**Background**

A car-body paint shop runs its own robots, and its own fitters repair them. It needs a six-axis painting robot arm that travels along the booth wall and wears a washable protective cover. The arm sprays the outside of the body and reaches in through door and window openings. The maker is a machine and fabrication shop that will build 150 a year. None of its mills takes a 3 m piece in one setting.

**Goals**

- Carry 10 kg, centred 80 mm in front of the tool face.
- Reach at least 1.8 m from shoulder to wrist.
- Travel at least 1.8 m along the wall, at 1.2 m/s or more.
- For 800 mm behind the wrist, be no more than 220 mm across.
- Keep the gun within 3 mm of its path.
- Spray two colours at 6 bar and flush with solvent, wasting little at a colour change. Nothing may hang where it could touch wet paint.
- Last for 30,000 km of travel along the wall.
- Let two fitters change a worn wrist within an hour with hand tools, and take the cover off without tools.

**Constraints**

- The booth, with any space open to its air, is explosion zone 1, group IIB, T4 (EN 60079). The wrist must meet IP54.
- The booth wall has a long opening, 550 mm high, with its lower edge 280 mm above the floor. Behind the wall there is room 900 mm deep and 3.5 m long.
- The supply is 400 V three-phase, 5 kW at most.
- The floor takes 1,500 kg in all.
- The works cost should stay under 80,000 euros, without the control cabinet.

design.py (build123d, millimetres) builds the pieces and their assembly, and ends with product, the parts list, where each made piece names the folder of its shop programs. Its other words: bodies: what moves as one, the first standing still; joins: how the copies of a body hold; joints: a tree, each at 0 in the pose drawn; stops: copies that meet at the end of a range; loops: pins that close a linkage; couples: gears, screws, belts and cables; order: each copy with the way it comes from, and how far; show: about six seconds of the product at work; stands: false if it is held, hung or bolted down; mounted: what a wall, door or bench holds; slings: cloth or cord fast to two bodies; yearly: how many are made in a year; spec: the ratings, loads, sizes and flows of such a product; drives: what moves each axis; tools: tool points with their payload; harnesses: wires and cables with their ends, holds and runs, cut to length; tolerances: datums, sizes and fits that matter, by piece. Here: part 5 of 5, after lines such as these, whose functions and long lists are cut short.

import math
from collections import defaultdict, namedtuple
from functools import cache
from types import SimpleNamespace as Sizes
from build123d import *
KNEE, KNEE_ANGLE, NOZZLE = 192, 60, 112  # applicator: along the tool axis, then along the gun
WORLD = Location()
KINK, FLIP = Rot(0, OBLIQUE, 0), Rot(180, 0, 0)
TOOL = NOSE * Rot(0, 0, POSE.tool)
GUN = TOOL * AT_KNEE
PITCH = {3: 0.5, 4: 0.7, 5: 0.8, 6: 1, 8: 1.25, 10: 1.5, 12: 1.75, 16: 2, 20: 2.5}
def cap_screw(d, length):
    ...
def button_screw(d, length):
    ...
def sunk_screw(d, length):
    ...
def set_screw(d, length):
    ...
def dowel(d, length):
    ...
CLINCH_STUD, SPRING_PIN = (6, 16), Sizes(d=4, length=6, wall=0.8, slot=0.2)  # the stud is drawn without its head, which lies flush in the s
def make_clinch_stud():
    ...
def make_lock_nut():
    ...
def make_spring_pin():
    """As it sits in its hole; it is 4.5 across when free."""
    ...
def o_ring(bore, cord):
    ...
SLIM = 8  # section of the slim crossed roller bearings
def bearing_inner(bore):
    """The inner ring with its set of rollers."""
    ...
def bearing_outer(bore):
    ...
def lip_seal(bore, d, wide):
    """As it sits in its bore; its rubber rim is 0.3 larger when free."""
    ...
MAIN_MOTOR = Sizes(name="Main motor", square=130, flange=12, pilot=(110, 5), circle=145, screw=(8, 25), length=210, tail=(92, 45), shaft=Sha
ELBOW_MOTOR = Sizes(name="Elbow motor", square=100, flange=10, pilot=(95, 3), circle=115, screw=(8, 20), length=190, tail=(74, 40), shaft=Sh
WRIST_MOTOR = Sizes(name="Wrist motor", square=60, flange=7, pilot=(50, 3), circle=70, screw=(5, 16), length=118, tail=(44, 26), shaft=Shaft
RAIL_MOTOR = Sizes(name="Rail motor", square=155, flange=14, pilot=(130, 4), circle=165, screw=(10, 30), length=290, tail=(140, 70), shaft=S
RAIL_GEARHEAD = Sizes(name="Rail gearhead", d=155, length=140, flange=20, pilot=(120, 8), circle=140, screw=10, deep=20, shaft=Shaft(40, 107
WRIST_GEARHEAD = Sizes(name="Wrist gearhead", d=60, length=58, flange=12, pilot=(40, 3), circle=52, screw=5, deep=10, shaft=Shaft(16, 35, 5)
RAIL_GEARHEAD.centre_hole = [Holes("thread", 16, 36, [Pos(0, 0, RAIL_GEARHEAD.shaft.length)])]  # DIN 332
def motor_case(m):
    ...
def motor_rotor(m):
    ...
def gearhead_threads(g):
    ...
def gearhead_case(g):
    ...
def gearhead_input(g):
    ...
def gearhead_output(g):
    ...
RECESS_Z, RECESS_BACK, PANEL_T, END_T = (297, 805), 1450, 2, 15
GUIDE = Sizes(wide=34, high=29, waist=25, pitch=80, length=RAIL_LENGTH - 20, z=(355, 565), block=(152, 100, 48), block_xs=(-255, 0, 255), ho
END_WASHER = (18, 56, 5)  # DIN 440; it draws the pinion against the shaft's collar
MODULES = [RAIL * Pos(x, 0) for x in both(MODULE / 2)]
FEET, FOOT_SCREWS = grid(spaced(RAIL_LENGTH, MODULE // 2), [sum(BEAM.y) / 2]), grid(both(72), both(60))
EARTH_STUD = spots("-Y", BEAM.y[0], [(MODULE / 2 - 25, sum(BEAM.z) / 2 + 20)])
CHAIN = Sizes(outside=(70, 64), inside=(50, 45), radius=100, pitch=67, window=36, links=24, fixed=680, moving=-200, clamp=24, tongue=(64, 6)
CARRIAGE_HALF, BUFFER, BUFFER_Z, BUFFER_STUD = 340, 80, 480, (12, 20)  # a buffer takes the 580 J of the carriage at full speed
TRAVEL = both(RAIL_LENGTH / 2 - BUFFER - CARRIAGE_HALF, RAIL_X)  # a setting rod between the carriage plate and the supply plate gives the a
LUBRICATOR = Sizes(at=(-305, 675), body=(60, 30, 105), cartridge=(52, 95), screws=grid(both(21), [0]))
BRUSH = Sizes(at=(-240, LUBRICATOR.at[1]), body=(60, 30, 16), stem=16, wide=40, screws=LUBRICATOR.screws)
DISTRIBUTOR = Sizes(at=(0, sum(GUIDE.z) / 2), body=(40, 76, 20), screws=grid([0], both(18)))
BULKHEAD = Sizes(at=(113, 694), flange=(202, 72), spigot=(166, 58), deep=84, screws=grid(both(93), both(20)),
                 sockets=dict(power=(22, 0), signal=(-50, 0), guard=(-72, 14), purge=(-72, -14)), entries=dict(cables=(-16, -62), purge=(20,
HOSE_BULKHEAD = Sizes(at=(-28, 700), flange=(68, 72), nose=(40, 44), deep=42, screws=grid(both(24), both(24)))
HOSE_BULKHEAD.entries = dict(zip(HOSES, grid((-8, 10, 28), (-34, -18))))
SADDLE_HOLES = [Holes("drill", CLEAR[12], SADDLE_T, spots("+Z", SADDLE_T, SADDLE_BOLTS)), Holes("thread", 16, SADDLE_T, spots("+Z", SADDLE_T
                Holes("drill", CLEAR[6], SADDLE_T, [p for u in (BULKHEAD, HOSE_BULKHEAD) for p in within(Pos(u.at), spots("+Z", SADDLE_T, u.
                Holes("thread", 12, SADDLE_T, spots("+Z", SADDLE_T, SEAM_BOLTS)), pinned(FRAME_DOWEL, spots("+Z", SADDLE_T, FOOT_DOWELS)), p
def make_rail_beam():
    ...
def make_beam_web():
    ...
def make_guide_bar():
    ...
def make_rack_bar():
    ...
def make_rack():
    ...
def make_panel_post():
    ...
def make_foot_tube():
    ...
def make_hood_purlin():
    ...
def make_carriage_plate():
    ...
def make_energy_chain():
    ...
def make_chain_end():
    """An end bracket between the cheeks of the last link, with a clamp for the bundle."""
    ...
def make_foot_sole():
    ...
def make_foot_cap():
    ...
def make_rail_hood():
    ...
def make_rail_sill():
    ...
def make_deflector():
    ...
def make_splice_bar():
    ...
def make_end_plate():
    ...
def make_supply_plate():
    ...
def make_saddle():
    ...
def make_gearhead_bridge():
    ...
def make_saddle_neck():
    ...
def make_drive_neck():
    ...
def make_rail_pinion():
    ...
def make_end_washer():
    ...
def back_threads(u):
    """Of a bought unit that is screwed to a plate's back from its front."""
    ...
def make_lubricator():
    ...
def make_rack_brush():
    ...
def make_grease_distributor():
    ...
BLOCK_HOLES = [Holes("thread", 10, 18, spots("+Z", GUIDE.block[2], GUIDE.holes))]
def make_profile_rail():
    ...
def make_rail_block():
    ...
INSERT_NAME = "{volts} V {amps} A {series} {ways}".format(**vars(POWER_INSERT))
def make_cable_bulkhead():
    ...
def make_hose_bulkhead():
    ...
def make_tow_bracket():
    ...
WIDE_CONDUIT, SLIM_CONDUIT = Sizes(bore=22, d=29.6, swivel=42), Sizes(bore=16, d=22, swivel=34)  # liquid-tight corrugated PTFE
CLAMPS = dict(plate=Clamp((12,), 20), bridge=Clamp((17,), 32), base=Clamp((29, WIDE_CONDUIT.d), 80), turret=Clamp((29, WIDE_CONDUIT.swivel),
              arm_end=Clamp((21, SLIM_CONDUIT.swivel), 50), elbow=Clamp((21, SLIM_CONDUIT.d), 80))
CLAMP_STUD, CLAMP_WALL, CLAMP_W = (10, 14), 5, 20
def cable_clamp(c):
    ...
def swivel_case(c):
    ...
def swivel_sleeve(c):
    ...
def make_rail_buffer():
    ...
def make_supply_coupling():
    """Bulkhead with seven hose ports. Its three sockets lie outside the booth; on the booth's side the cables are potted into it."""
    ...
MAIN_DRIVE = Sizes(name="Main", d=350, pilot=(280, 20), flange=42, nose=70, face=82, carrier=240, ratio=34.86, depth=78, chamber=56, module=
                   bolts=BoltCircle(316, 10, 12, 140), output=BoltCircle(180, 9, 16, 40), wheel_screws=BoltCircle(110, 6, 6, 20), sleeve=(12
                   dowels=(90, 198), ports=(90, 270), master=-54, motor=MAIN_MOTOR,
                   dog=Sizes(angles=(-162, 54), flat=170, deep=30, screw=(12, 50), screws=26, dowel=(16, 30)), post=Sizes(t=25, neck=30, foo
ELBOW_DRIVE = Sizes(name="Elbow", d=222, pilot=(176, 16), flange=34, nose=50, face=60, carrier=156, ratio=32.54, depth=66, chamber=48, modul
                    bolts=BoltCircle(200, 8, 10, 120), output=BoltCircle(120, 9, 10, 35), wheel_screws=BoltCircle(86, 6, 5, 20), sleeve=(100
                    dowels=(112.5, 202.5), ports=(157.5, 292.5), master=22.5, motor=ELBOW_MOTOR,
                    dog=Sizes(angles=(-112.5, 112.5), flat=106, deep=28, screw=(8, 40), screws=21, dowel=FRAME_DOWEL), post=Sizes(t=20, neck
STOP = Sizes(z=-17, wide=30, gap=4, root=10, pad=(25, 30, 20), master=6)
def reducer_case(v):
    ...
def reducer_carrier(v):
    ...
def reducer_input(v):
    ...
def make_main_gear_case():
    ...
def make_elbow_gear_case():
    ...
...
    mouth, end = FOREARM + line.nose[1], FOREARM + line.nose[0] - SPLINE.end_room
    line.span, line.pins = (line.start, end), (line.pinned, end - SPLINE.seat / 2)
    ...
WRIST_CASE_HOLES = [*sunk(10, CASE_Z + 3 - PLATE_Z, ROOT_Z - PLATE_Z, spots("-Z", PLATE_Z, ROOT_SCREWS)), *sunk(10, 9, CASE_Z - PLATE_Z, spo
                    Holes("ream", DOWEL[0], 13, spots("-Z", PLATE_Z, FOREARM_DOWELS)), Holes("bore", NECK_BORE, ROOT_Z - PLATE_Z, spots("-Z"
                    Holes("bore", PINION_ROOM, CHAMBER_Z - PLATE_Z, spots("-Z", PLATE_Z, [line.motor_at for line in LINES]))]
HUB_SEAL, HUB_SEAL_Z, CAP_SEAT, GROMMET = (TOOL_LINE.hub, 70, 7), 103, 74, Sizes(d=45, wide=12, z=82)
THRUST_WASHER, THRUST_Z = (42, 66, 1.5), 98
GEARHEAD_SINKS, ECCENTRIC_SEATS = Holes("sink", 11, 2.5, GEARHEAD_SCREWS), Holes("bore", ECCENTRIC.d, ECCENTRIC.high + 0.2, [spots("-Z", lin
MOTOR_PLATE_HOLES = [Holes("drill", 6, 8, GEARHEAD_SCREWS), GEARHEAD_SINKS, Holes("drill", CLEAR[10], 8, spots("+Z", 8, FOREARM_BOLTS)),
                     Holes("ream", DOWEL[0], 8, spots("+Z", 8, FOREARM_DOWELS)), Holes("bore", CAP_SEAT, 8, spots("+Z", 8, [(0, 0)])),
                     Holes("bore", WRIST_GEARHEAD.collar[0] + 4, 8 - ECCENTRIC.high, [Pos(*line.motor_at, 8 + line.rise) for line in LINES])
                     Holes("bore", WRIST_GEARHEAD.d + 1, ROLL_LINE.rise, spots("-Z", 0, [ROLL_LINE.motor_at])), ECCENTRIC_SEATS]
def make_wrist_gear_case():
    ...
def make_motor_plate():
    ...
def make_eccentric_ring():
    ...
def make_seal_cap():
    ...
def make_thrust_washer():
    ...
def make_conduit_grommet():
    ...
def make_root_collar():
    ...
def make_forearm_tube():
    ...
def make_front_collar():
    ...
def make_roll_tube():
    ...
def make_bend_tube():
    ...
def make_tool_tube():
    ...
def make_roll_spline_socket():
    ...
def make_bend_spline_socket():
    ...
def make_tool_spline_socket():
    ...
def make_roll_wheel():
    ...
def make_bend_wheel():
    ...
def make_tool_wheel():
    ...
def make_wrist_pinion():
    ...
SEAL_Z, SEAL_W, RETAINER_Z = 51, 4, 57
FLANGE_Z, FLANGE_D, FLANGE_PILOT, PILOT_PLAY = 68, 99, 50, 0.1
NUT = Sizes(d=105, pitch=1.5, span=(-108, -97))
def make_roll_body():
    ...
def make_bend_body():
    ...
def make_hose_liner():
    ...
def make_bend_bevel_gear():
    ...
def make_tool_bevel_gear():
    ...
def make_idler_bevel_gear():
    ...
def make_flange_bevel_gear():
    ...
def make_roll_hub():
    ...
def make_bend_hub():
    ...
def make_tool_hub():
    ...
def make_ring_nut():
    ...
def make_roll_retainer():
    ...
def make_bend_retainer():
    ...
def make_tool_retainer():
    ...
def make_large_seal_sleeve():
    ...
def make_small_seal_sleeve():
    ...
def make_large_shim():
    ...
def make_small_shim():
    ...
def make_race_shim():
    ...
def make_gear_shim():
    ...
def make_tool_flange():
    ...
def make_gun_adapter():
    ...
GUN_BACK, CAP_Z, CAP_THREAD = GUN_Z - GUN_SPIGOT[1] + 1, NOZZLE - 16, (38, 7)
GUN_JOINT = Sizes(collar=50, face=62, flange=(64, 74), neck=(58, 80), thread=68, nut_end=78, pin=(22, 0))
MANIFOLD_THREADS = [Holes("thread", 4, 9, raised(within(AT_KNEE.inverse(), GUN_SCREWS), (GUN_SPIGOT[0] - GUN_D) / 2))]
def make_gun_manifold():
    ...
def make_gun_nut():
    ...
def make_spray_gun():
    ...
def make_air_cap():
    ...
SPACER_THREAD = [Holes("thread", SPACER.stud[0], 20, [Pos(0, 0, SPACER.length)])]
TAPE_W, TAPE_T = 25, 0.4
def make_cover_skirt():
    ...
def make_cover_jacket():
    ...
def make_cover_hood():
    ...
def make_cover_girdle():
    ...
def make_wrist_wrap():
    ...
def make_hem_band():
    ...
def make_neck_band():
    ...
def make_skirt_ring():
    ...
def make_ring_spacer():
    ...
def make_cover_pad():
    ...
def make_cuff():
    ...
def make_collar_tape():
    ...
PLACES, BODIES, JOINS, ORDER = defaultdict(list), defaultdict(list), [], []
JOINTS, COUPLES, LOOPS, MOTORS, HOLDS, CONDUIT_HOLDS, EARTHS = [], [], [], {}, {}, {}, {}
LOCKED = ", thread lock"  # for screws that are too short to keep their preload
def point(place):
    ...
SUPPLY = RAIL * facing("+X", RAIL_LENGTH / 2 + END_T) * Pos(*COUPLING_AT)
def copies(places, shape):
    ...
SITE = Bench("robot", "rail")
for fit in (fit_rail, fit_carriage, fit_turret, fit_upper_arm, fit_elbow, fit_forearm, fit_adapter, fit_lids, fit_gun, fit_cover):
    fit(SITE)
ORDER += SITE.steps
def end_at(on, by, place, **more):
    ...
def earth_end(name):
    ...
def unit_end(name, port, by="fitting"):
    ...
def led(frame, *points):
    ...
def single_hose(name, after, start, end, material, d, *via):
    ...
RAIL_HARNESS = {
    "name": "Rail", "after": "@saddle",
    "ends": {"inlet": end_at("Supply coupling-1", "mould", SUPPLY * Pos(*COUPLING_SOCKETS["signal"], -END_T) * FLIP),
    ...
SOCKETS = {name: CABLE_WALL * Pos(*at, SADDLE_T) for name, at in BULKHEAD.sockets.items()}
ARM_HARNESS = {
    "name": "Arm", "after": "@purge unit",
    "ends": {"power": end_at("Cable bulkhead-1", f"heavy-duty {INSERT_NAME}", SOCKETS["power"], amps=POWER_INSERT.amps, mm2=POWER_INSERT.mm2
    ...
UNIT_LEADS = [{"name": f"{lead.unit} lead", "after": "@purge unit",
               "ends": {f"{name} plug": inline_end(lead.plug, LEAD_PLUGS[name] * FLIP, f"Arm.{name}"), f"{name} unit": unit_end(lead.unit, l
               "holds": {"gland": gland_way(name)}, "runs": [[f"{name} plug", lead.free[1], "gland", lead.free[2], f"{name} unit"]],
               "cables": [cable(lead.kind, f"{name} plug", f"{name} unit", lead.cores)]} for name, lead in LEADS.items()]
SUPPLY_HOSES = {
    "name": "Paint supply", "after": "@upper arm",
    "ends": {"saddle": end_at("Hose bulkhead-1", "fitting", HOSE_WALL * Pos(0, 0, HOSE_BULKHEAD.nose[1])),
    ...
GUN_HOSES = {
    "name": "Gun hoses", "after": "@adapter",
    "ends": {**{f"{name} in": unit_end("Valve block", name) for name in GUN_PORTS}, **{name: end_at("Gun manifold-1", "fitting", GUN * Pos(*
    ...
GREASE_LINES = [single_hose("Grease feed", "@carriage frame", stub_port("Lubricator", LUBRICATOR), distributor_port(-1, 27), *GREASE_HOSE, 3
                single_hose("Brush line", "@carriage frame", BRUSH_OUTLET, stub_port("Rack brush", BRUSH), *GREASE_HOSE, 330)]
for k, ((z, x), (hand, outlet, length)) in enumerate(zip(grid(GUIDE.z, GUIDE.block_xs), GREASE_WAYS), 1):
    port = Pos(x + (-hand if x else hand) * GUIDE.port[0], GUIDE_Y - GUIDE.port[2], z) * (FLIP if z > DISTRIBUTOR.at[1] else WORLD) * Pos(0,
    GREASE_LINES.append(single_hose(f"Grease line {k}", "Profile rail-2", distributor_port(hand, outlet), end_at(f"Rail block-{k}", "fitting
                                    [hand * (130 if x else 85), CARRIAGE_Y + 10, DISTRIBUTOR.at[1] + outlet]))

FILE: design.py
HARNESSES = [RAIL_HARNESS, ARM_HARNESS, *UNIT_LEADS, SUPPLY_HOSES, GUN_HOSES, *GREASE_LINES,
             {"name": "Earth", "after": "Supply coupling-1", "runs": [["inlet", 165, *led(MODULES[1] * EARTH_STUD[0], (0, -64, 70), (0, -60, 20)), "stud"]], "wires": [["PE", "inlet.1", "stud.1", "4 mm2 green-yellow"]],
              "ends": {"inlet": end_at("Supply coupling-1", "lead", SUPPLY * Pos(26, -138, -END_T) * FLIP), "stud": earth_end("rail")}},
             single_hose("Purge feed", "@purge unit", end_at("Cable bulkhead-1", "fitting", SOCKETS["purge"]), unit_end("Purge regulator", "inlet"), "PU", 12, 295),
             *(single_hose(name, "Valve block-1", unit_end(start, "out"), unit_end(end, "inlet"), "PTFE", 6, length)
               for name, start, end, length in (("Regulator feed", "Colour changer", "Paint regulator", 135), ("Pump feed", "Paint regulator", "Gear pump", 125), ("Pump delivery", "Gear pump", "Valve block", 110)))]

# ---------------------------------------------------------------- bill of materials
YELLOW, DARK, PANEL_GREY, WRIST_GREY, PALE, CLOTH_WHITE = "#d9cb62 paint", "#2a2a2e paint", "#6e6469 paint", "#8f8c98 paint", "#cfced8 paint", "#e6e3ea fabric"
PLATE_STEEL, GEAR_STEEL, BAR_ALLOY, CAST_ALLOY, SHEET_ALLOY = "structural steel S355", "alloy steel 42CrMo4", "aluminium 6061-T6", "aluminium A356", "aluminium 5052-H32"
MADE = [(PLATE_STEEL, DARK, "Rail beam, Beam web, Guide bar, Rack bar, End plate, Supply plate, Carriage plate, Saddle, Gearhead bridge, Saddle neck, Drive neck, Splice bar"),
        (PLATE_STEEL, PALE, "Foot sole, Foot tube, Foot cap"), ("mild steel S235", DARK, "Hood purlin"), ("steel DC01", DARK, "Rail hood, Tow bracket"), ("steel DC01", PANEL_GREY, "Rail sill, Deflector"),
        ("steel C45", "steel", "Rack"), ("steel C45", "blackened steel", "Main stop dog, Elbow stop dog, Main cable tube, Elbow cable tube, Roll hub, Bend hub, Tool hub, Ring nut"),
        ("steel C45", "blackened steel", "Roll spline socket, Bend spline socket, Tool spline socket, Eccentric ring"),
        (PLATE_STEEL, "blackened steel", "Roll tube, Bend tube, Tool tube, Main stop post, Elbow stop post"),
        ("stainless steel 420", "stainless steel", "Large seal sleeve, Small seal sleeve"), ("stainless steel 304", "stainless steel", "Large shim, Small shim, Race shim, Gear shim"),
        (GEAR_STEEL, "steel", "Rail pinion, Main pinion, Elbow pinion, Wrist pinion, Main centre wheel, Elbow centre wheel, Roll wheel, Bend wheel, Tool wheel"),
        (GEAR_STEEL, "steel", "Bend bevel gear, Tool bevel gear, Idler bevel gear, Flange bevel gear"),
        (CAST_ALLOY, DARK, "Base"), (CAST_ALLOY, YELLOW, "Turret, Upper arm, Elbow housing"), (CAST_ALLOY, WRIST_GREY, "Roll body, Gun adapter"), (CAST_ALLOY, PALE, "Bend body"),
        (BAR_ALLOY, "aluminium", "Main gear case, Elbow gear case, Wrist gear case, Motor plate, Seal cap, Panel post, Bend retainer, Tool retainer"),
        (BAR_ALLOY, YELLOW, "Root collar, Forearm tube, Front collar"), ("stainless steel 303", "stainless steel", "Tool flange, Roll retainer"),
        (SHEET_ALLOY, "aluminium", "Hub lid, Arm lid, Base lid, Purge plate, Turret lid, Elbow lid, Cover hoop, Skirt ring, Paint cabinet, Cabinet top, Cabinet lid"),
        ("rubber NBR", "black rubber", "Hub gasket, Arm gasket, Base gasket, Turret gasket, Elbow gasket"),
        ("fabric", CLOTH_WHITE, "Cover skirt, Cover jacket, Cover girdle, Cover hood"), ("PA12", "white plastic", "Hose liner"), ("FR4", "green", "Encoder board")]


def thread(male, d, pitch, place, length):
    return {"male": male, "d": d, "pitch": pitch, "from": point(place), "to": point(place * Pos(0, 0, -length))}


def bought(name, material, finish, grams=None, tapped=(), stud=None):
    threads = [thread(False, h.d, PITCH[h.d], p, h.depth) for h in tapped for p in h.places] + ([thread(True, stud[0], PITCH[stud[0]], WORLD, stud[1])] if stud else [])
    return {key: value for key, value in dict(bought=name, material=material, finish=finish, grams=grams, threads=threads).items() if value}


PIECES = {name: {"folder": name.lower().replace(" ", "_"), "material": material, "finish": finish} for material, finish, names in MADE for name in names.split(", ")}
PIECES["Roll hub"]["threads"] = [thread(True, NUT.d, NUT.pitch, Pos(0, 0, NUT.span[1]), NUT.span[1] - NUT.span[0])]
PIECES["Ring nut"]["threads"] = [thread(False, NUT.d, NUT.pitch, Pos(0, 0, NUT.span[1] - 1), NUT.span[1] - NUT.span[0] - 2)]
GUIDE_NAME, GUN_NAME = f"roller profile rail and carriage 35, long flanged, {GUIDE.length} long, 74.9 kN", "automatic air spray gun on a quick-change manifold, 1.4 mm nozzle, 8 bar"
CHAIN_NAME = f"energy chain 45 x 50, radius {CHAIN.radius}, {CHAIN.links} links of {CHAIN.pitch}, antistatic, with end brackets and clamps"
PIECES |= {
    "Profile rail": bought(GUIDE_NAME, "steel", "steel", 18400), "Rail block": bought(GUIDE_NAME, "steel", "steel", 2400, BLOCK_HOLES),
    "Lubricator": bought("battery-driven piston pump lubricator, Ex ib IIB T4, 125 cm3, 50 bar, one outlet", "aluminium", "aluminium", 900, back_threads(LUBRICATOR)),
    "Rack brush": bought("grease brush for racks, 40 x 25, on a flanged stem", "aluminium", "aluminium", 220, back_threads(BRUSH)),
    "Grease distributor": bought("progressive grease distributor, seven outlets", "steel", "zinc steel", 420, back_threads(DISTRIBUTOR)),
    "End washer": bought("washer DIN 440, {} x {} x {}".format(*END_WASHER), "steel", "zinc steel"),
    "Rail buffer": bought("cellular polyurethane buffer 80 x 80 on a steel plate, 700 J, stud M12, thread lock", "polyurethane", "black rubber", 400, stud=BUFFER_STUD),
    "Energy chain": bought(CHAIN_NAME, "PA6-GF30", "black plastic", 2900), "Chain end": bought(CHAIN_NAME, "PA6-GF30", "black plastic", 130),
    "Clinch stud": {"bought": "STUD M{}x{}".format(*CLINCH_STUD)}, "Lock nut": {"bought": "ISO7040 M6"},
    "Thrust washer": bought("dry thrust washer {} x {} x {}, PTFE on steel".format(*THRUST_WASHER), "steel", "steel"),
    "Spring pin": bought("slotted spring pin ISO 8752 4 x 6, heavy duty, 11.24 kN", "spring steel", "blackened steel"),
    "Cabinet gland": bought("split sealing grommet 70 with five ways, FKM of the solvent-proof grade ETP", "rubber FKM", "black rubber", 150),
    "Conduit grommet": bought(f"split sealing grommet {GROMMET.d} for a conduit of {SLIM_CONDUIT.d}, FKM of the solvent-proof grade ETP", "rubber FKM", "black rubber", 27),
    "Stop pad": bought("polyurethane stop pad {} x {} x {}, 95 Shore A".format(*STOP.pad), "polyurethane", "black plastic", 18),
    "Supply coupling": bought(f"bulkhead supply inlet with potted cables, Ex m: heavy-duty socket 24 B with insert {INSERT_NAME}, M23 socket for 5 V, M12 socket, seven hose ports", "aluminium", "aluminium", 2300),
    "Cable bulkhead": bought(f"gas-tight bulkhead with potted cables, Ex m: heavy-duty socket 24 B with insert {INSERT_NAME}, D-sub socket, M12 socket, air port", "aluminium", "aluminium", 2600, back_threads(BULKHEAD)),
    "Hose bulkhead": bought("bulkhead union for six hoses, with a drained conduit gland", "acetal (POM)", "white plastic", 600, back_threads(HOSE_BULKHEAD)),

    "Valve block": bought("paint valve block: relief valve 8 bar, pressure sensor, 24 V encapsulated dump and trigger valves", "stainless steel", "stainless steel", 1300, unit_threads(VALVE_BLOCK)),
    "Colour changer": bought("colour changer, two colours and solvent, 24 V encapsulated solenoid valves", "stainless steel", "stainless steel", 1600, unit_threads(COLOUR_CHANGER)),
    "Gear pump": bought("paint metering gear pump 3 cm3 with flameproof 24 V 60 W drive", "stainless steel", "stainless steel", 2600, unit_threads(GEAR_PUMP)),
    "Paint regulator": bought("paint pressure regulator 0.5 to 7 bar", "stainless steel", "stainless steel", 900, unit_threads(PAINT_REGULATOR)),
    "Purge regulator": bought("purge air regulator, 6 bar, with a bypass of 400 l/min", "aluminium", "aluminium", 550, unit_threads(PURGE_REGULATOR)),
    "Pressure switch": bought("differential pressure switch 50 Pa, NAMUR", "aluminium", "black plastic", 140, unit_threads(PRESSURE_SWITCH)),
    "Relief vent": bought("purge relief vent M32, opens at 500 Pa, with spark arrester and NAMUR switches for flow and for 50 Pa", "brass", "brass", 190),
    "Vent nut": bought("lock nut M32 x 1.5", "brass", "brass"),
    "Earth stud": bought("earthing stud M6 with a serrated hexagon collar", "brass", "brass", 10, stud=(6, EARTH_SHANK)), "Earth nut": {"bought": "ISO7040 M6"},
    "Standoff": bought("hexagon standoff M3x12, male and female", "brass", "brass", 2, STANDOFF_THREAD, (3, LID_T)),
    "Gun manifold": bought(GUN_NAME, "aluminium", WRIST_GREY, 270, MANIFOLD_THREADS), "Gun nut": bought(GUN_NAME, "aluminium", "#a9a8c4 paint", 60),
    "Spray gun": bought(GUN_NAME, "aluminium", "#a9a8c4 paint", 310), "Air cap": bought(GUN_NAME, "aluminium", "#23265a paint", 50),
    "Cover pad": bought("self-adhesive hook and loop tape, 100 wide", "fabric", CLOTH_WHITE, 20),
    **{name: bought("self-adhesive hook and loop tape, 16 wide", "fabric", CLOTH_WHITE, 20) for name in ("Hem band", "Neck band")},
    "Ring spacer": bought(f"hexagon standoff M10x{SPACER.length}, male and female, thread lock", "steel", "zinc steel", None, SPACER_THREAD, SPACER.stud),
    "Cuff": bought("cloth masking tape, 33 wide", "fabric", "#c39a72 fabric", 15),
    "Collar tape": bought(f"cloth masking tape, {TAPE_W} wide", "fabric", "#d6c8ac fabric", 4),
    "Wrist wrap": bought("self-adhering cloth wrapping tape, 50 wide", "fabric", "#5d5b63 fabric", 45)}
PIECES["Earth stud"]["threads"].append(thread(True, 6, PITCH[6], Pos(0, 0, EARTH_COLLAR + EARTH_PIN), EARTH_PIN))
for name, male in (("Spray gun", True), ("Air cap", False)):
    PIECES[name]["threads"] = [thread(male, CAP_THREAD[0], 1, Pos(0, 0, CAP_Z + CAP_THREAD[1]), CAP_THREAD[1])]
for name, male in (("Gun manifold", True), ("Gun nut", False)):
    PIECES[name].setdefault("threads", []).append(thread(male, GUN_JOINT.thread, 1.5, Pos(0, 0, GUN_JOINT.face), GUN_JOINT.face - GUN_JOINT.collar - 1))
PIECES["Relief vent"]["threads"] = [thread(True, *VENT.thread[:2], WORLD, VENT.thread[2])]
PIECES["Vent nut"]["threads"] = [thread(False, *VENT.thread[:2], Pos(0, 0, VENT.nut[1]), VENT.nut[1])]
for part, finish, grams in (("case", "black paint", 20500), ("rotor", "steel", 3500)):
    PIECES[f"{RAIL_MOTOR.name} {part}"] = bought("flameproof AC servo motor Ex d IIB T4, IP65, 400 V 3.75 kW 14.3 N m, to 3750 rpm, with batteryless multi-turn absolute encoder, 24 V brake of 22 N m and barrier glands", "steel", finish, grams)
for m, rating, holding, grams in ((MAIN_MOTOR, "3.75 kW 14.3 N m, to 3750 rpm,", 22, (9000, 3000)), (ELBOW_MOTOR, "1.5 kW 4.8 N m", 8, (4700, 1100)), (WRIST_MOTOR, "400 W 1.27 N m", 1.5, (1300, 330))):
    for part, share in zip(("case", "rotor"), grams):
        PIECES[f"{m.name} {part}"] = bought(f"AC servo motor 400 V {rating} with batteryless multi-turn absolute encoder and 24 V brake of {holding} N m", "steel", "black paint" if part == "case" else "steel", share)
for g, rating, grams in ((RAIL_GEARHEAD, "400 N m, 9.9 kN radial", (10000, 3000, 6000)), (WRIST_GEARHEAD, "40 N m, on taper roller bearings, 3.2 kN radial", (520, 180, 330))):
    for part, share, tapped in zip(("case", "input", "output"), grams, (gearhead_threads(g), (), g.centre_hole)):
        PIECES[f"{g.name} {part}"] = bought(f"low-backlash planetary gearbox {g.d}, {g.ratio} to 1, {rating}", "steel", "steel", share, tapped)
for v, size, grams in ((MAIN_DRIVE, "200C, 1960 N m", (24000, 25000, 2500)), (ELBOW_DRIVE, "50C, 490 N m", (6400, 7000, 1200))):
    for part, share, tapped in zip(("case", "carrier", "input"), grams, ((), v.output_threads, v.input_threads)):
        PIECES[f"{v.name} reducer {part}"] = bought(f"hollow cycloidal reducer {size}, {v.ratio} to 1, hollow {v.hollow}, with main bearings", "steel", "steel", share, tapped)
STANDARDS = {"Cap screw": "ISO4762", "Button screw": "ISO7380", "Sunk screw": "ISO10642", "Set screw": "ISO4026", "Dowel": "ISO2338"}
for name in PLACES:
    kind, _, size = name.removesuffix(LOCKED).rpartition(" ")
    if kind in STANDARDS:
        PIECES[name] = {"bought": f"{STANDARDS[kind]} {size}"}
    elif kind == "Cable clamp":
        PIECES[name] = bought(f"rubber-lined cable clamp {size} on a stud M10", "steel", "zinc steel", stud=CLAMP_STUD)
    elif kind.startswith("Conduit swivel"):
        PIECES[name] = bought(f"liquid-tight double swivel for corrugated conduit {kind.split()[-1]}, full bore, with PTFE seals", "stainless steel", "stainless steel")
    elif kind == "O-ring":
        PIECES[name] = {"bought": f"ORING {size}", "material": "rubber FKM"}
    elif kind == "Lip seal":
        washed = size.endswith(f"x{SEAL_W}")  # those of the wrist meet thinner; a seal maker turns them to size
        PIECES[name] = bought(f"spring-loaded PTFE rotary lip seal {size}", "PTFE", "black plastic") if washed else bought(f"rotary lip seal {size}", "rubber FKM", "black rubber")
    elif kind.startswith("Bearing"):
        bore = int(kind.split()[1])
        PIECES[name] = bought(f"slim crossed roller bearing {bore} x {bore + 2 * SLIM} x {SLIM}" + ", sealed" * (bore != ROLL_LINE.bearing[0]), "bearing steel", "steel", round(0.8 * bore))


def located(table, position=0.1):
    """Dowel holes, and the seats of the eccentric rings, are held to a close position from the face that they stand in."""
    dowels = [(h, p) for h in table if h.kind == "ream" or h is ECCENTRIC_SEATS for p in h.places]
    return {"general": "ISO 2768-mK", "features": [{"at": point(p * Pos(0, 0, -h.depth / 2)), "d": h.d, "size": "H7", "position": position} for h, p in dowels]}


DOWELLED = {"Turret": TURRET_HOLES, "Main gear case": MAIN_DRIVE.case_holes, "Elbow housing": ELBOW_HOLES, "Elbow gear case": ELBOW_DRIVE.case_holes,
            "Wrist gear case": WRIST_CASE_HOLES, "Motor plate": MOTOR_PLATE_HOLES, "Base": BASE_HOLES, "Upper arm": ARM_HOLES}
REAMED_TOGETHER = [["Rack", "Rack bar"], ["Gearhead bridge", "Drive neck"], ["Motor plate", "Wrist gear case"], *([f"{line.name} tube", f"{line.name} {end}"] for line in LINES for end in ("wheel", "spline socket"))]

# rated and peak effort after the gearing, and speed
RATINGS = dict(travel=(2900, 7000, 1400), waist=(1750, 3900, 137), shoulder=(1750, 3900, 137), elbow=(490, 1200, 137), roll=(48, 110, 465), bend=(40, 95, 350), tool=(20, 60, 535))
DRIVES = [{"joint": axis, "by": [MOTORS[axis].case, MOTORS[axis].rotor], "rated": rated, "peak": peak, "speed": speed, "brake": True} for axis, (rated, peak, speed) in RATINGS.items()]
DRIVES[-2]["with"], DRIVES[-1]["with"] = "roll", "bend"  # the tool motor turns with the roll too
STROKES = [((-700, -20, 8, 10, -18, -134, 8), 1.5), ((450, -45, 8, 10, -26, -153, 4), 1.8), ((450, -45, 24, 24, 37, -115, 72), 0.9),
           ((-700, -20, 24, 24, 30, -110, 65), 1.8), ((0,) * len(RATINGS), 1.5)]

if __name__ == "__main__":
    assembly = Compound(children=[
        *copies(PLACES["Rail beam"], make_rail_beam()),  # Rail beam
        *copies(PLACES["Beam web"], make_beam_web()),  # Beam web
        *copies(PLACES["Guide bar"], make_guide_bar()),  # Guide bar
        *copies(PLACES["Rack bar"], make_rack_bar()),  # Rack bar
        PLACES["Supply plate"][0] * make_supply_plate(),  # Supply plate-1
        PLACES["End plate"][0] * make_end_plate(),  # End plate-1
        *copies(PLACES["Rail sill"], make_rail_sill()),  # Rail sill
        *copies(PLACES["Foot sole"], make_foot_sole()),  # Foot sole
        *copies(PLACES["Foot tube"], make_foot_tube()),  # Foot tube
        *copies(PLACES["Foot cap"], make_foot_cap()),  # Foot cap
        *copies(PLACES["Set screw M16x40, thread lock"], set_screw(16, 40)),  # Set screw M16x40, thread lock
        *copies(PLACES["Cap screw M12x30, thread lock"], cap_screw(12, 30)),  # Cap screw M12x30, thread lock
        PLACES["Rack"][0] * make_rack(),  # Rack-1
        *copies(PLACES["Cap screw M8x20, thread lock"], cap_screw(8, 20)),  # Cap screw M8x20, thread lock
        *copies(PLACES["Dowel 8x20"], dowel(8, 20)),  # Dowel 8x20
        *copies(PLACES["Rail block"], make_rail_block()),  # Rail block
        *copies(PLACES["Profile rail"], make_profile_rail()),  # Profile rail
        *copies(PLACES["Cap screw M8x30"], cap_screw(8, 30)),  # Cap screw M8x30
        *copies(PLACES["Earth stud"], make_earth_stud()),  # Earth stud
        *copies(PLACES["Earth nut"], make_earth_nut()),  # Earth nut
        PLACES["Supply coupling"][0] * make_supply_coupling(),  # Supply coupling-1
        *copies(PLACES["Cap screw M6x20"], cap_screw(6, 20)),  # Cap screw M6x20
        PLACES["Carriage plate"][0] * make_carriage_plate(),  # Carriage plate-1
        *copies(PLACES["Saddle neck"], make_saddle_neck()),  # Saddle neck
        *copies(PLACES["Drive neck"], make_drive_neck()),  # Drive neck
        PLACES["Lubricator"][0] * make_lubricator(),  # Lubricator-1
        PLACES["Rack brush"][0] * make_rack_brush(),  # Rack brush-1
        *copies(PLACES["Cap screw M6x35"], cap_screw(6, 35)),  # Cap screw M6x35
        PLACES["Grease distributor"][0] * make_grease_distributor(),  # Grease distributor-1
        PLACES["Cable clamp 12x20"][0] * cable_clamp(CLAMPS["plate"]),  # Cable clamp 12x20-1
        *copies(PLACES["Cap screw M10x40"], cap_screw(10, 40)),  # Cap screw M10x40
        *copies(PLACES["Rail buffer"], make_rail_buffer()),  # Rail buffer
        PLACES["Tow bracket"][0] * make_tow_bracket(),  # Tow bracket-1
        *copies(PLACES["Clinch stud"], make_clinch_stud()),  # Clinch stud
        *copies(PLACES["Chain end"], make_chain_end()),  # Chain end
        *copies(PLACES["Lock nut"], make_lock_nut()),  # Lock nut
        *copies(PLACES["Button screw M6x16, thread lock"], button_screw(6, 16)),  # Button screw M6x16, thread lock
        PLACES["Gearhead bridge"][0] * make_gearhead_bridge(),  # Gearhead bridge-1
        PLACES["Cable clamp 17x32"][0] * cable_clamp(CLAMPS["bridge"]),  # Cable clamp 17x32-1
        PLACES["Rail gearhead case"][0] * gearhead_case(RAIL_GEARHEAD),  # Rail gearhead case-1
        PLACES["Rail gearhead input"][0] * gearhead_input(RAIL_GEARHEAD),  # Rail gearhead input-1
        PLACES["Rail gearhead output"][0] * gearhead_output(RAIL_GEARHEAD),  # Rail gearhead output-1
        *copies(PLACES["Cap screw M10x25, thread lock"], cap_screw(10, 25)),  # Cap screw M10x25, thread lock
        PLACES["Rail pinion"][0] * make_rail_pinion(),  # Rail pinion-1
        PLACES["End washer"][0] * make_end_washer(),  # End washer-1
        *copies(PLACES["Cap screw M16x40, thread lock"], cap_screw(16, 40)),  # Cap screw M16x40, thread lock
        PLACES["Rail motor case"][0] * motor_case(RAIL_MOTOR),  # Rail motor case-1
        PLACES["Rail motor rotor"][0] * motor_rotor(RAIL_MOTOR),  # Rail motor rotor-1
        *copies(PLACES["Cap screw M10x30"], cap_screw(10, 30)),  # Cap screw M10x30
        *copies(PLACES["Cap screw M12x45"], cap_screw(12, 45)),  # Cap screw M12x45
        *copies(PLACES["Dowel 10x20"], dowel(10, 20)),  # Dowel 10x20
        *copies(PLACES["Panel post"], make_panel_post()),  # Panel post
        *copies(PLACES["Cap screw M6x25"], cap_screw(6, 25)),  # Cap screw M6x25
        *copies(PLACES["Deflector"], make_deflector()),  # Deflector
        *copies(PLACES["Splice bar"], make_splice_bar()),  # Splice bar
        *copies(PLACES["Button screw M6x8, thread lock"], button_screw(6, 8)),  # Button screw M6x8, thread lock
        PLACES["Energy chain"][0] * make_energy_chain(),  # Energy chain-1
        PLACES["Saddle"][0] * make_saddle(),  # Saddle-1
        PLACES["Cable bulkhead"][0] * make_cable_bulkhead(),  # Cable bulkhead-1
        PLACES["Hose bulkhead"][0] * make_hose_bulkhead(),  # Hose bulkhead-1
        PLACES["Base"][0] * make_base(),  # Base-1
        *copies(PLACES["Cap screw M12x70"], cap_screw(12, 70)),  # Cap screw M12x70
        *copies(PLACES["Cap screw M16x45, thread lock"], cap_screw(16, 45)),  # Cap screw M16x45, thread lock
        PLACES["Cable clamp 29x30x80"][0] * cable_clamp(CLAMPS["base"]),  # Cable clamp 29x30x80-1
        *copies(PLACES["Dowel 16x30"], dowel(16, 30)),  # Dowel 16x30
        *copies(PLACES["Main stop post"], make_main_stop_post()),  # Main stop post
        *copies(PLACES["Cap screw M12x55"], cap_screw(12, 55)),  # Cap screw M12x55
        PLACES["Turret"][0] * make_turret(),  # Turret-1
        PLACES["Cable clamp 29x42x72"][0] * cable_clamp(CLAMPS["turret"]),  # Cable clamp 29x42x72-1
        PLACES["Conduit swivel 22 case"][0] * swivel_case(WIDE_CONDUIT),  # Conduit swivel 22 case-1
        *copies(PLACES["Conduit swivel 22 sleeve"], swivel_sleeve(WIDE_CONDUIT)),  # Conduit swivel 22 sleeve
        *copies(PLACES["Main motor case"], motor_case(MAIN_MOTOR)),  # Main motor case
        *copies(PLACES["Main motor rotor"], motor_rotor(MAIN_MOTOR)),  # Main motor rotor
        *copies(PLACES["Main pinion"], make_main_pinion()),  # Main pinion
        *copies(PLACES["Set screw M5x6, thread lock"], set_screw(5, 6)),  # Set screw M5x6, thread lock
        *copies(PLACES["Main reducer case"], reducer_case(MAIN_DRIVE)),  # Main reducer case
        *copies(PLACES["Main reducer carrier"], reducer_carrier(MAIN_DRIVE)),  # Main reducer carrier
        *copies(PLACES["Main reducer input"], reducer_input(MAIN_DRIVE)),  # Main reducer input
        *copies(PLACES["Main centre wheel"], make_main_centre_wheel()),  # Main centre wheel
        *copies(PLACES["Main gear case"], make_main_gear_case()),  # Main gear case
        *copies(PLACES["O-ring 80x2"], o_ring(80, 2)),  # O-ring 80x2
        *copies(PLACES["Main cable tube"], make_main_cable_tube()),  # Main cable tube
        *copies(PLACES["Sunk screw M3x8, thread lock"], sunk_screw(3, 8)),  # Sunk screw M3x8, thread lock
        *copies(PLACES["Cap screw M8x25"], cap_screw(8, 25)),  # Cap screw M8x25
        *copies(PLACES["O-ring 280x3"], o_ring(280, 3)),  # O-ring 280x3
        *copies(PLACES["Set screw M8x10, thread lock"], set_screw(8, 10)),  # Set screw M8x10, thread lock
        *copies(PLACES["Lip seal 65x100x10"], lip_seal(65, 100, 10)),  # Lip seal 65x100x10
        *copies(PLACES["Cap screw M12x140"], cap_screw(12, 140)),  # Cap screw M12x140
        PLACES["Cover hoop"][0] * make_cover_hoop(),  # Cover hoop-1
        *copies(PLACES["Main stop dog"], make_main_stop_dog()),  # Main stop dog
        *copies(PLACES["Cap screw M12x50"], cap_screw(12, 50)),  # Cap screw M12x50
        *copies(PLACES["Stop pad"], make_stop_pad()),  # Stop pad
        PLACES["Upper arm"][0] * make_upper_arm(),  # Upper arm-1
        PLACES["Cable clamp 24x30x56"][0] * cable_clamp(CLAMPS["arm"]),  # Cable clamp 24x30x56-1
        PLACES["Cable clamp 21x34x50"][0] * cable_clamp(CLAMPS["arm_end"]),  # Cable clamp 21x34x50-1
        PLACES["Conduit swivel 16 case"][0] * swivel_case(SLIM_CONDUIT),  # Conduit swivel 16 case-1
        *copies(PLACES["Conduit swivel 16 sleeve"], swivel_sleeve(SLIM_CONDUIT)),  # Conduit swivel 16 sleeve
        PLACES["Elbow stop post"][0] * make_elbow_stop_post(),  # Elbow stop post-1
        *copies(PLACES["Cap screw M10x45"], cap_screw(10, 45)),  # Cap screw M10x45
        PLACES["Cabinet gland"][0] * make_cabinet_gland(),  # Cabinet gland-1
        PLACES["Paint cabinet"][0] * make_paint_cabinet(),  # Paint cabinet-1
        *copies(PLACES["Cap screw M8x16, thread lock"], cap_screw(8, 16)),  # Cap screw M8x16, thread lock
        PLACES["Colour changer"][0] * process_unit(COLOUR_CHANGER),  # Colour changer-1
        PLACES["Paint regulator"][0] * process_unit(PAINT_REGULATOR),  # Paint regulator-1
        PLACES["Gear pump"][0] * process_unit(GEAR_PUMP),  # Gear pump-1
        PLACES["Valve block"][0] * process_unit(VALVE_BLOCK),  # Valve block-1
        PLACES["Cabinet top"][0] * make_cabinet_top(),  # Cabinet top-1
        PLACES["Elbow housing"][0] * make_elbow_housing(),  # Elbow housing-1
        PLACES["Cable clamp 21x22x80"][0] * cable_clamp(CLAMPS["elbow"]),  # Cable clamp 21x22x80-1
        PLACES["Elbow motor case"][0] * motor_case(ELBOW_MOTOR),  # Elbow motor case-1
        PLACES["Elbow motor rotor"][0] * motor_rotor(ELBOW_MOTOR),  # Elbow motor rotor-1
        PLACES["Elbow pinion"][0] * make_elbow_pinion(),  # Elbow pinion-1
        PLACES["Elbow reducer case"][0] * reducer_case(ELBOW_DRIVE),  # Elbow reducer case-1
        PLACES["Elbow reducer carrier"][0] * reducer_carrier(ELBOW_DRIVE),  # Elbow reducer carrier-1
        PLACES["Elbow reducer input"][0] * reducer_input(ELBOW_DRIVE),  # Elbow reducer input-1
        PLACES["Elbow centre wheel"][0] * make_elbow_centre_wheel(),  # Elbow centre wheel-1
        *copies(PLACES["Cap screw M5x20"], cap_screw(5, 20)),  # Cap screw M5x20
        PLACES["Elbow gear case"][0] * make_elbow_gear_case(),  # Elbow gear case-1
        PLACES["O-ring 60x2"][0] * o_ring(60, 2),  # O-ring 60x2-1
        PLACES["Elbow cable tube"][0] * make_elbow_cable_tube(),  # Elbow cable tube-1
        PLACES["O-ring 176x3"][0] * o_ring(176, 3),  # O-ring 176x3-1
        PLACES["Lip seal 48x80x10"][0] * lip_seal(48, 80, 10),  # Lip seal 48x80x10-1
        *copies(PLACES["Cap screw M10x120"], cap_screw(10, 120)),  # Cap screw M10x120
        *copies(PLACES["Elbow stop dog"], make_elbow_stop_dog()),  # Elbow stop dog
        *copies(PLACES["Cap screw M8x40"], cap_screw(8, 40)),  # Cap screw M8x40
        *copies(PLACES["Cap screw M10x35"], cap_screw(10, 35)),  # Cap screw M10x35
        PLACES["Forearm tube"][0] * make_forearm_tube(),  # Forearm tube-1
        PLACES["Root collar"][0] * make_root_collar(),  # Root collar-1
        PLACES["Front collar"][0] * make_front_collar(),  # Front collar-1
        PLACES["Cap screw M8x12, thread lock"][0] * cap_screw(8, 12),  # Cap screw M8x12, thread lock-1
        PLACES["Tool flange"][0] * make_tool_flange(),  # Tool flange-1
        PLACES["Small seal sleeve"][0] * make_small_seal_sleeve(),  # Small seal sleeve-1
        PLACES["Tool retainer"][0] * make_tool_retainer(),  # Tool retainer-1
        PLACES["Lip seal 85x91x4"][0] * lip_seal(85, 91, 4),  # Lip seal 85x91x4-1
        *copies(PLACES["Bearing 80 inner"], bearing_inner(80)),  # Bearing 80 inner
        *copies(PLACES["Bearing 80 outer"], bearing_outer(80)),  # Bearing 80 outer
        PLACES["Flange bevel gear"][0] * make_flange_bevel_gear(),  # Flange bevel gear-1
        *copies(PLACES["Cap screw M3x12"], cap_screw(3, 12)),  # Cap screw M3x12
        PLACES["Bend body"][0] * make_bend_body(),  # Bend body-1
        *copies(PLACES["Large seal sleeve"], make_large_seal_sleeve()),  # Large seal sleeve
        PLACES["Bend retainer"][0] * make_bend_retainer(),  # Bend retainer-1
        *copies(PLACES["Lip seal 115x121x4"], lip_seal(115, 121, 4)),  # Lip seal 115x121x4
        *copies(PLACES["Bearing 110 inner"], bearing_inner(110)),  # Bearing 110 inner
        *copies(PLACES["Bearing 110 outer"], bearing_outer(110)),  # Bearing 110 outer
        *copies(PLACES["Bearing 60 inner"], bearing_inner(60)),  # Bearing 60 inner
        *copies(PLACES["Bearing 60 outer"], bearing_outer(60)),  # Bearing 60 outer
        *copies(PLACES["Bend bevel gear"], make_bend_bevel_gear()),  # Bend bevel gear
        *copies(PLACES["Cap screw M4x12"], cap_screw(4, 12)),  # Cap screw M4x12
        PLACES["Idler bevel gear"][0] * make_idler_bevel_gear(),  # Idler bevel gear-1
        *copies(PLACES["Tool bevel gear"], make_tool_bevel_gear()),  # Tool bevel gear
        *copies(PLACES["Hose liner"], make_hose_liner()),  # Hose liner
        PLACES["Small shim"][0] * make_small_shim(),  # Small shim-1
        *copies(PLACES["Race shim"], make_race_shim()),  # Race shim
        *copies(PLACES["Gear shim"], make_gear_shim()),  # Gear shim
        *copies(PLACES["Sunk screw M4x12"], sunk_screw(4, 12)),  # Sunk screw M4x12
        PLACES["Tool hub"][0] * make_tool_hub(),  # Tool hub-1
        PLACES["Tool tube"][0] * make_tool_tube(),  # Tool tube-1
        *copies(PLACES["Spring pin"], make_spring_pin()),  # Spring pin
        PLACES["Bend hub"][0] * make_bend_hub(),  # Bend hub-1
        PLACES["Bend tube"][0] * make_bend_tube(),  # Bend tube-1
        PLACES["Roll body"][0] * make_roll_body(),  # Roll body-1
        *copies(PLACES["Large shim"], make_large_shim()),  # Large shim
        PLACES["Roll hub"][0] * make_roll_hub(),  # Roll hub-1
        *copies(PLACES["Cap screw M4x30"], cap_screw(4, 30)),  # Cap screw M4x30
        PLACES["Roll retainer"][0] * make_roll_retainer(),  # Roll retainer-1
        PLACES["Ring nut"][0] * make_ring_nut(),  # Ring nut-1
        *copies(PLACES["Set screw M4x5, thread lock"], set_screw(4, 5)),  # Set screw M4x5, thread lock
        PLACES["Roll tube"][0] * make_roll_tube(),  # Roll tube-1
        *copies(PLACES["Cap screw M4x20"], cap_screw(4, 20)),  # Cap screw M4x20
        PLACES["Roll wheel"][0] * make_roll_wheel(),  # Roll wheel-1
        PLACES["Bearing 100 inner"][0] * bearing_inner(100),  # Bearing 100 inner-1
        PLACES["Bearing 100 outer"][0] * bearing_outer(100),  # Bearing 100 outer-1
        PLACES["Bend wheel"][0] * make_bend_wheel(),  # Bend wheel-1
        PLACES["Tool wheel"][0] * make_tool_wheel(),  # Tool wheel-1
        PLACES["Roll spline socket"][0] * make_roll_spline_socket(),  # Roll spline socket-1
        PLACES["Bend spline socket"][0] * make_bend_spline_socket(),  # Bend spline socket-1
        PLACES["Tool spline socket"][0] * make_tool_spline_socket(),  # Tool spline socket-1
        PLACES["Wrist gear case"][0] * make_wrist_gear_case(),  # Wrist gear case-1
        *copies(PLACES["Dowel 8x30"], dowel(8, 30)),  # Dowel 8x30
        PLACES["Motor plate"][0] * make_motor_plate(),  # Motor plate-1
        PLACES["Seal cap"][0] * make_seal_cap(),  # Seal cap-1
        PLACES["Thrust washer"][0] * make_thrust_washer(),  # Thrust washer-1
        *copies(PLACES["Eccentric ring"], make_eccentric_ring()),  # Eccentric ring
        PLACES["Lip seal 60x70x7"][0] * lip_seal(60, 70, 7),  # Lip seal 60x70x7-1
        *copies(PLACES["Conduit grommet"], make_conduit_grommet()),  # Conduit grommet
        *copies(PLACES["Wrist gearhead case"], gearhead_case(WRIST_GEARHEAD)),  # Wrist gearhead case
        *copies(PLACES["Wrist gearhead input"], gearhead_input(WRIST_GEARHEAD)),  # Wrist gearhead input
        *copies(PLACES["Wrist gearhead output"], gearhead_output(WRIST_GEARHEAD)),  # Wrist gearhead output
        *copies(PLACES["Button screw M5x12, thread lock"], button_screw(5, 12)),  # Button screw M5x12, thread lock
        *copies(PLACES["Wrist pinion"], make_wrist_pinion()),  # Wrist pinion
        *copies(PLACES["Wrist motor case"], motor_case(WRIST_MOTOR)),  # Wrist motor case
        *copies(PLACES["Wrist motor rotor"], motor_rotor(WRIST_MOTOR)),  # Wrist motor rotor
        *copies(PLACES["Cap screw M5x16"], cap_screw(5, 16)),  # Cap screw M5x16
        *copies(PLACES["Cap screw M10x70"], cap_screw(10, 70)),  # Cap screw M10x70
        PLACES["Dowel 6x12"][0] * dowel(6, 12),  # Dowel 6x12-1
        PLACES["Gun adapter"][0] * make_gun_adapter(),  # Gun adapter-1
        *copies(PLACES["Sunk screw M5x25"], sunk_screw(5, 25)),  # Sunk screw M5x25
        PLACES["Purge plate"][0] * make_purge_plate(),  # Purge plate-1
        PLACES["Purge regulator"][0] * process_unit(PURGE_REGULATOR),  # Purge regulator-1
        PLACES["Pressure switch"][0] * process_unit(PRESSURE_SWITCH),  # Pressure switch-1
        *copies(PLACES["Standoff"], make_standoff()),  # Standoff
        PLACES["Encoder board"][0] * make_encoder_board(),  # Encoder board-1
        *copies(PLACES["Cap screw M3x6, thread lock"], cap_screw(3, 6)),  # Cap screw M3x6, thread lock
        *copies(PLACES["Base gasket"], make_base_gasket()),  # Base gasket
        PLACES["Base lid"][0] * make_base_lid(),  # Base lid-1
        *copies(PLACES["Hub gasket"], make_hub_gasket()),  # Hub gasket
        *copies(PLACES["Hub lid"], make_hub_lid()),  # Hub lid
        PLACES["Turret gasket"][0] * make_turret_gasket(),  # Turret gasket-1
        PLACES["Turret lid"][0] * make_turret_lid(),  # Turret lid-1
        *copies(PLACES["Arm gasket"], make_arm_gasket()),  # Arm gasket
        *copies(PLACES["Arm lid"], make_arm_lid()),  # Arm lid
        PLACES["Elbow lid"][0] * make_elbow_lid(),  # Elbow lid-1
        PLACES["Relief vent"][0] * make_relief_vent(),  # Relief vent-1
        PLACES["Vent nut"][0] * make_vent_nut(),  # Vent nut-1
        PLACES["Elbow gasket"][0] * make_elbow_gasket(),  # Elbow gasket-1
        *copies(PLACES["Cabinet lid"], make_cabinet_lid()),  # Cabinet lid
        *copies(PLACES["Rail hood"], make_rail_hood()),  # Rail hood
        PLACES["Hood purlin"][0] * make_hood_purlin(),  # Hood purlin-1
        *copies(PLACES["Button screw M6x20"], button_screw(6, 20)),  # Button screw M6x20
        PLACES["Gun manifold"][0] * make_gun_manifold(),  # Gun manifold-1

        PLACES["Gun nut"][0] * make_gun_nut(),  # Gun nut-1
        PLACES["Spray gun"][0] * make_spray_gun(),  # Spray gun-1
        PLACES["Air cap"][0] * make_air_cap(),  # Air cap-1
        *copies(PLACES["Cover pad"], make_cover_pad()),  # Cover pad
        PLACES["Cover skirt"][0] * make_cover_skirt(),  # Cover skirt-1
        *copies(PLACES["Ring spacer"], make_ring_spacer()),  # Ring spacer
        PLACES["Skirt ring"][0] * make_skirt_ring(),  # Skirt ring-1
        *copies(PLACES["Button screw M10x25, thread lock"], button_screw(10, 25)),  # Button screw M10x25, thread lock
        PLACES["Neck band"][0] * make_neck_band(),  # Neck band-1
        PLACES["Cover girdle"][0] * make_cover_girdle(),  # Cover girdle-1
        PLACES["Hem band"][0] * make_hem_band(),  # Hem band-1
        PLACES["Cover jacket"][0] * make_cover_jacket(),  # Cover jacket-1
        PLACES["Cover hood"][0] * make_cover_hood(),  # Cover hood-1
        PLACES["Cuff"][0] * make_cuff(),  # Cuff-1
        PLACES["Collar tape"][0] * make_collar_tape(),  # Collar tape-1
        PLACES["Wrist wrap"][0] * make_wrist_wrap(),  # Wrist wrap-1
    ])

product = {
    "name": "Rail-mounted painting robot in its protective cover",
    "yearly": 150,
    "pieces": PIECES,
    "bodies": dict(BODIES),
    "joins": JOINS,
    "joints": JOINTS,
    "stops": [{"joint": "travel", "at": end, "between": pair} for end, pair in zip(TRAVEL, (["Rail buffer-1", "End plate-1"], ["Rail buffer-2", "Supply plate-1"]))],
    "loops": LOOPS,
    "couples": COUPLES,
    "drives": DRIVES,
    "tools": [{"on": "Tool flange-1", "at": point(TOOL * Pos(0, 0, FLANGE_Z + 80)), "payload_kg": 10}],  # the centre of the rated load; the controller steers the nozzle
    "slings": [["Cover jacket-1", "turret", "upper arm"], ["Cover hood-1", "upper arm", "forearm"]],
    "harnesses": HARNESSES,
    "order": ORDER,
    "tolerances": {name: located(table) for name, table in DOWELLED.items()} | {"Saddle": located(SADDLE_HOLES, 0.15), "together": REAMED_TOGETHER},
    "stands": False,
    "mounted": [f"Foot sole-{k + 1}" for k in range(len(FEET))],
    "show": [{"move": dict(zip(RATINGS, pose)), "seconds": seconds} for pose, seconds in STROKES],
    "spec": {"grams": 1100000,  # an estimate: 350 kg for the arm, 750 kg for rail, feet and carriage
             "volts": 400, "watts": 5000,  # as the axes speed up together; about 1,100 W over a painting cycle
             "ip": 54,  # that of the wrist; housings, rail motor and bulkheads are sealed, and rack and guides are only shrouded
             "flows": [{"of": "paint", "bar": 6, "in": point(GUN * Pos(0, 0, GUN_BACK + 2)), "out": point(GUN * Pos(0, 0, NOZZLE - 6)), "bore": 1.4}]},
}
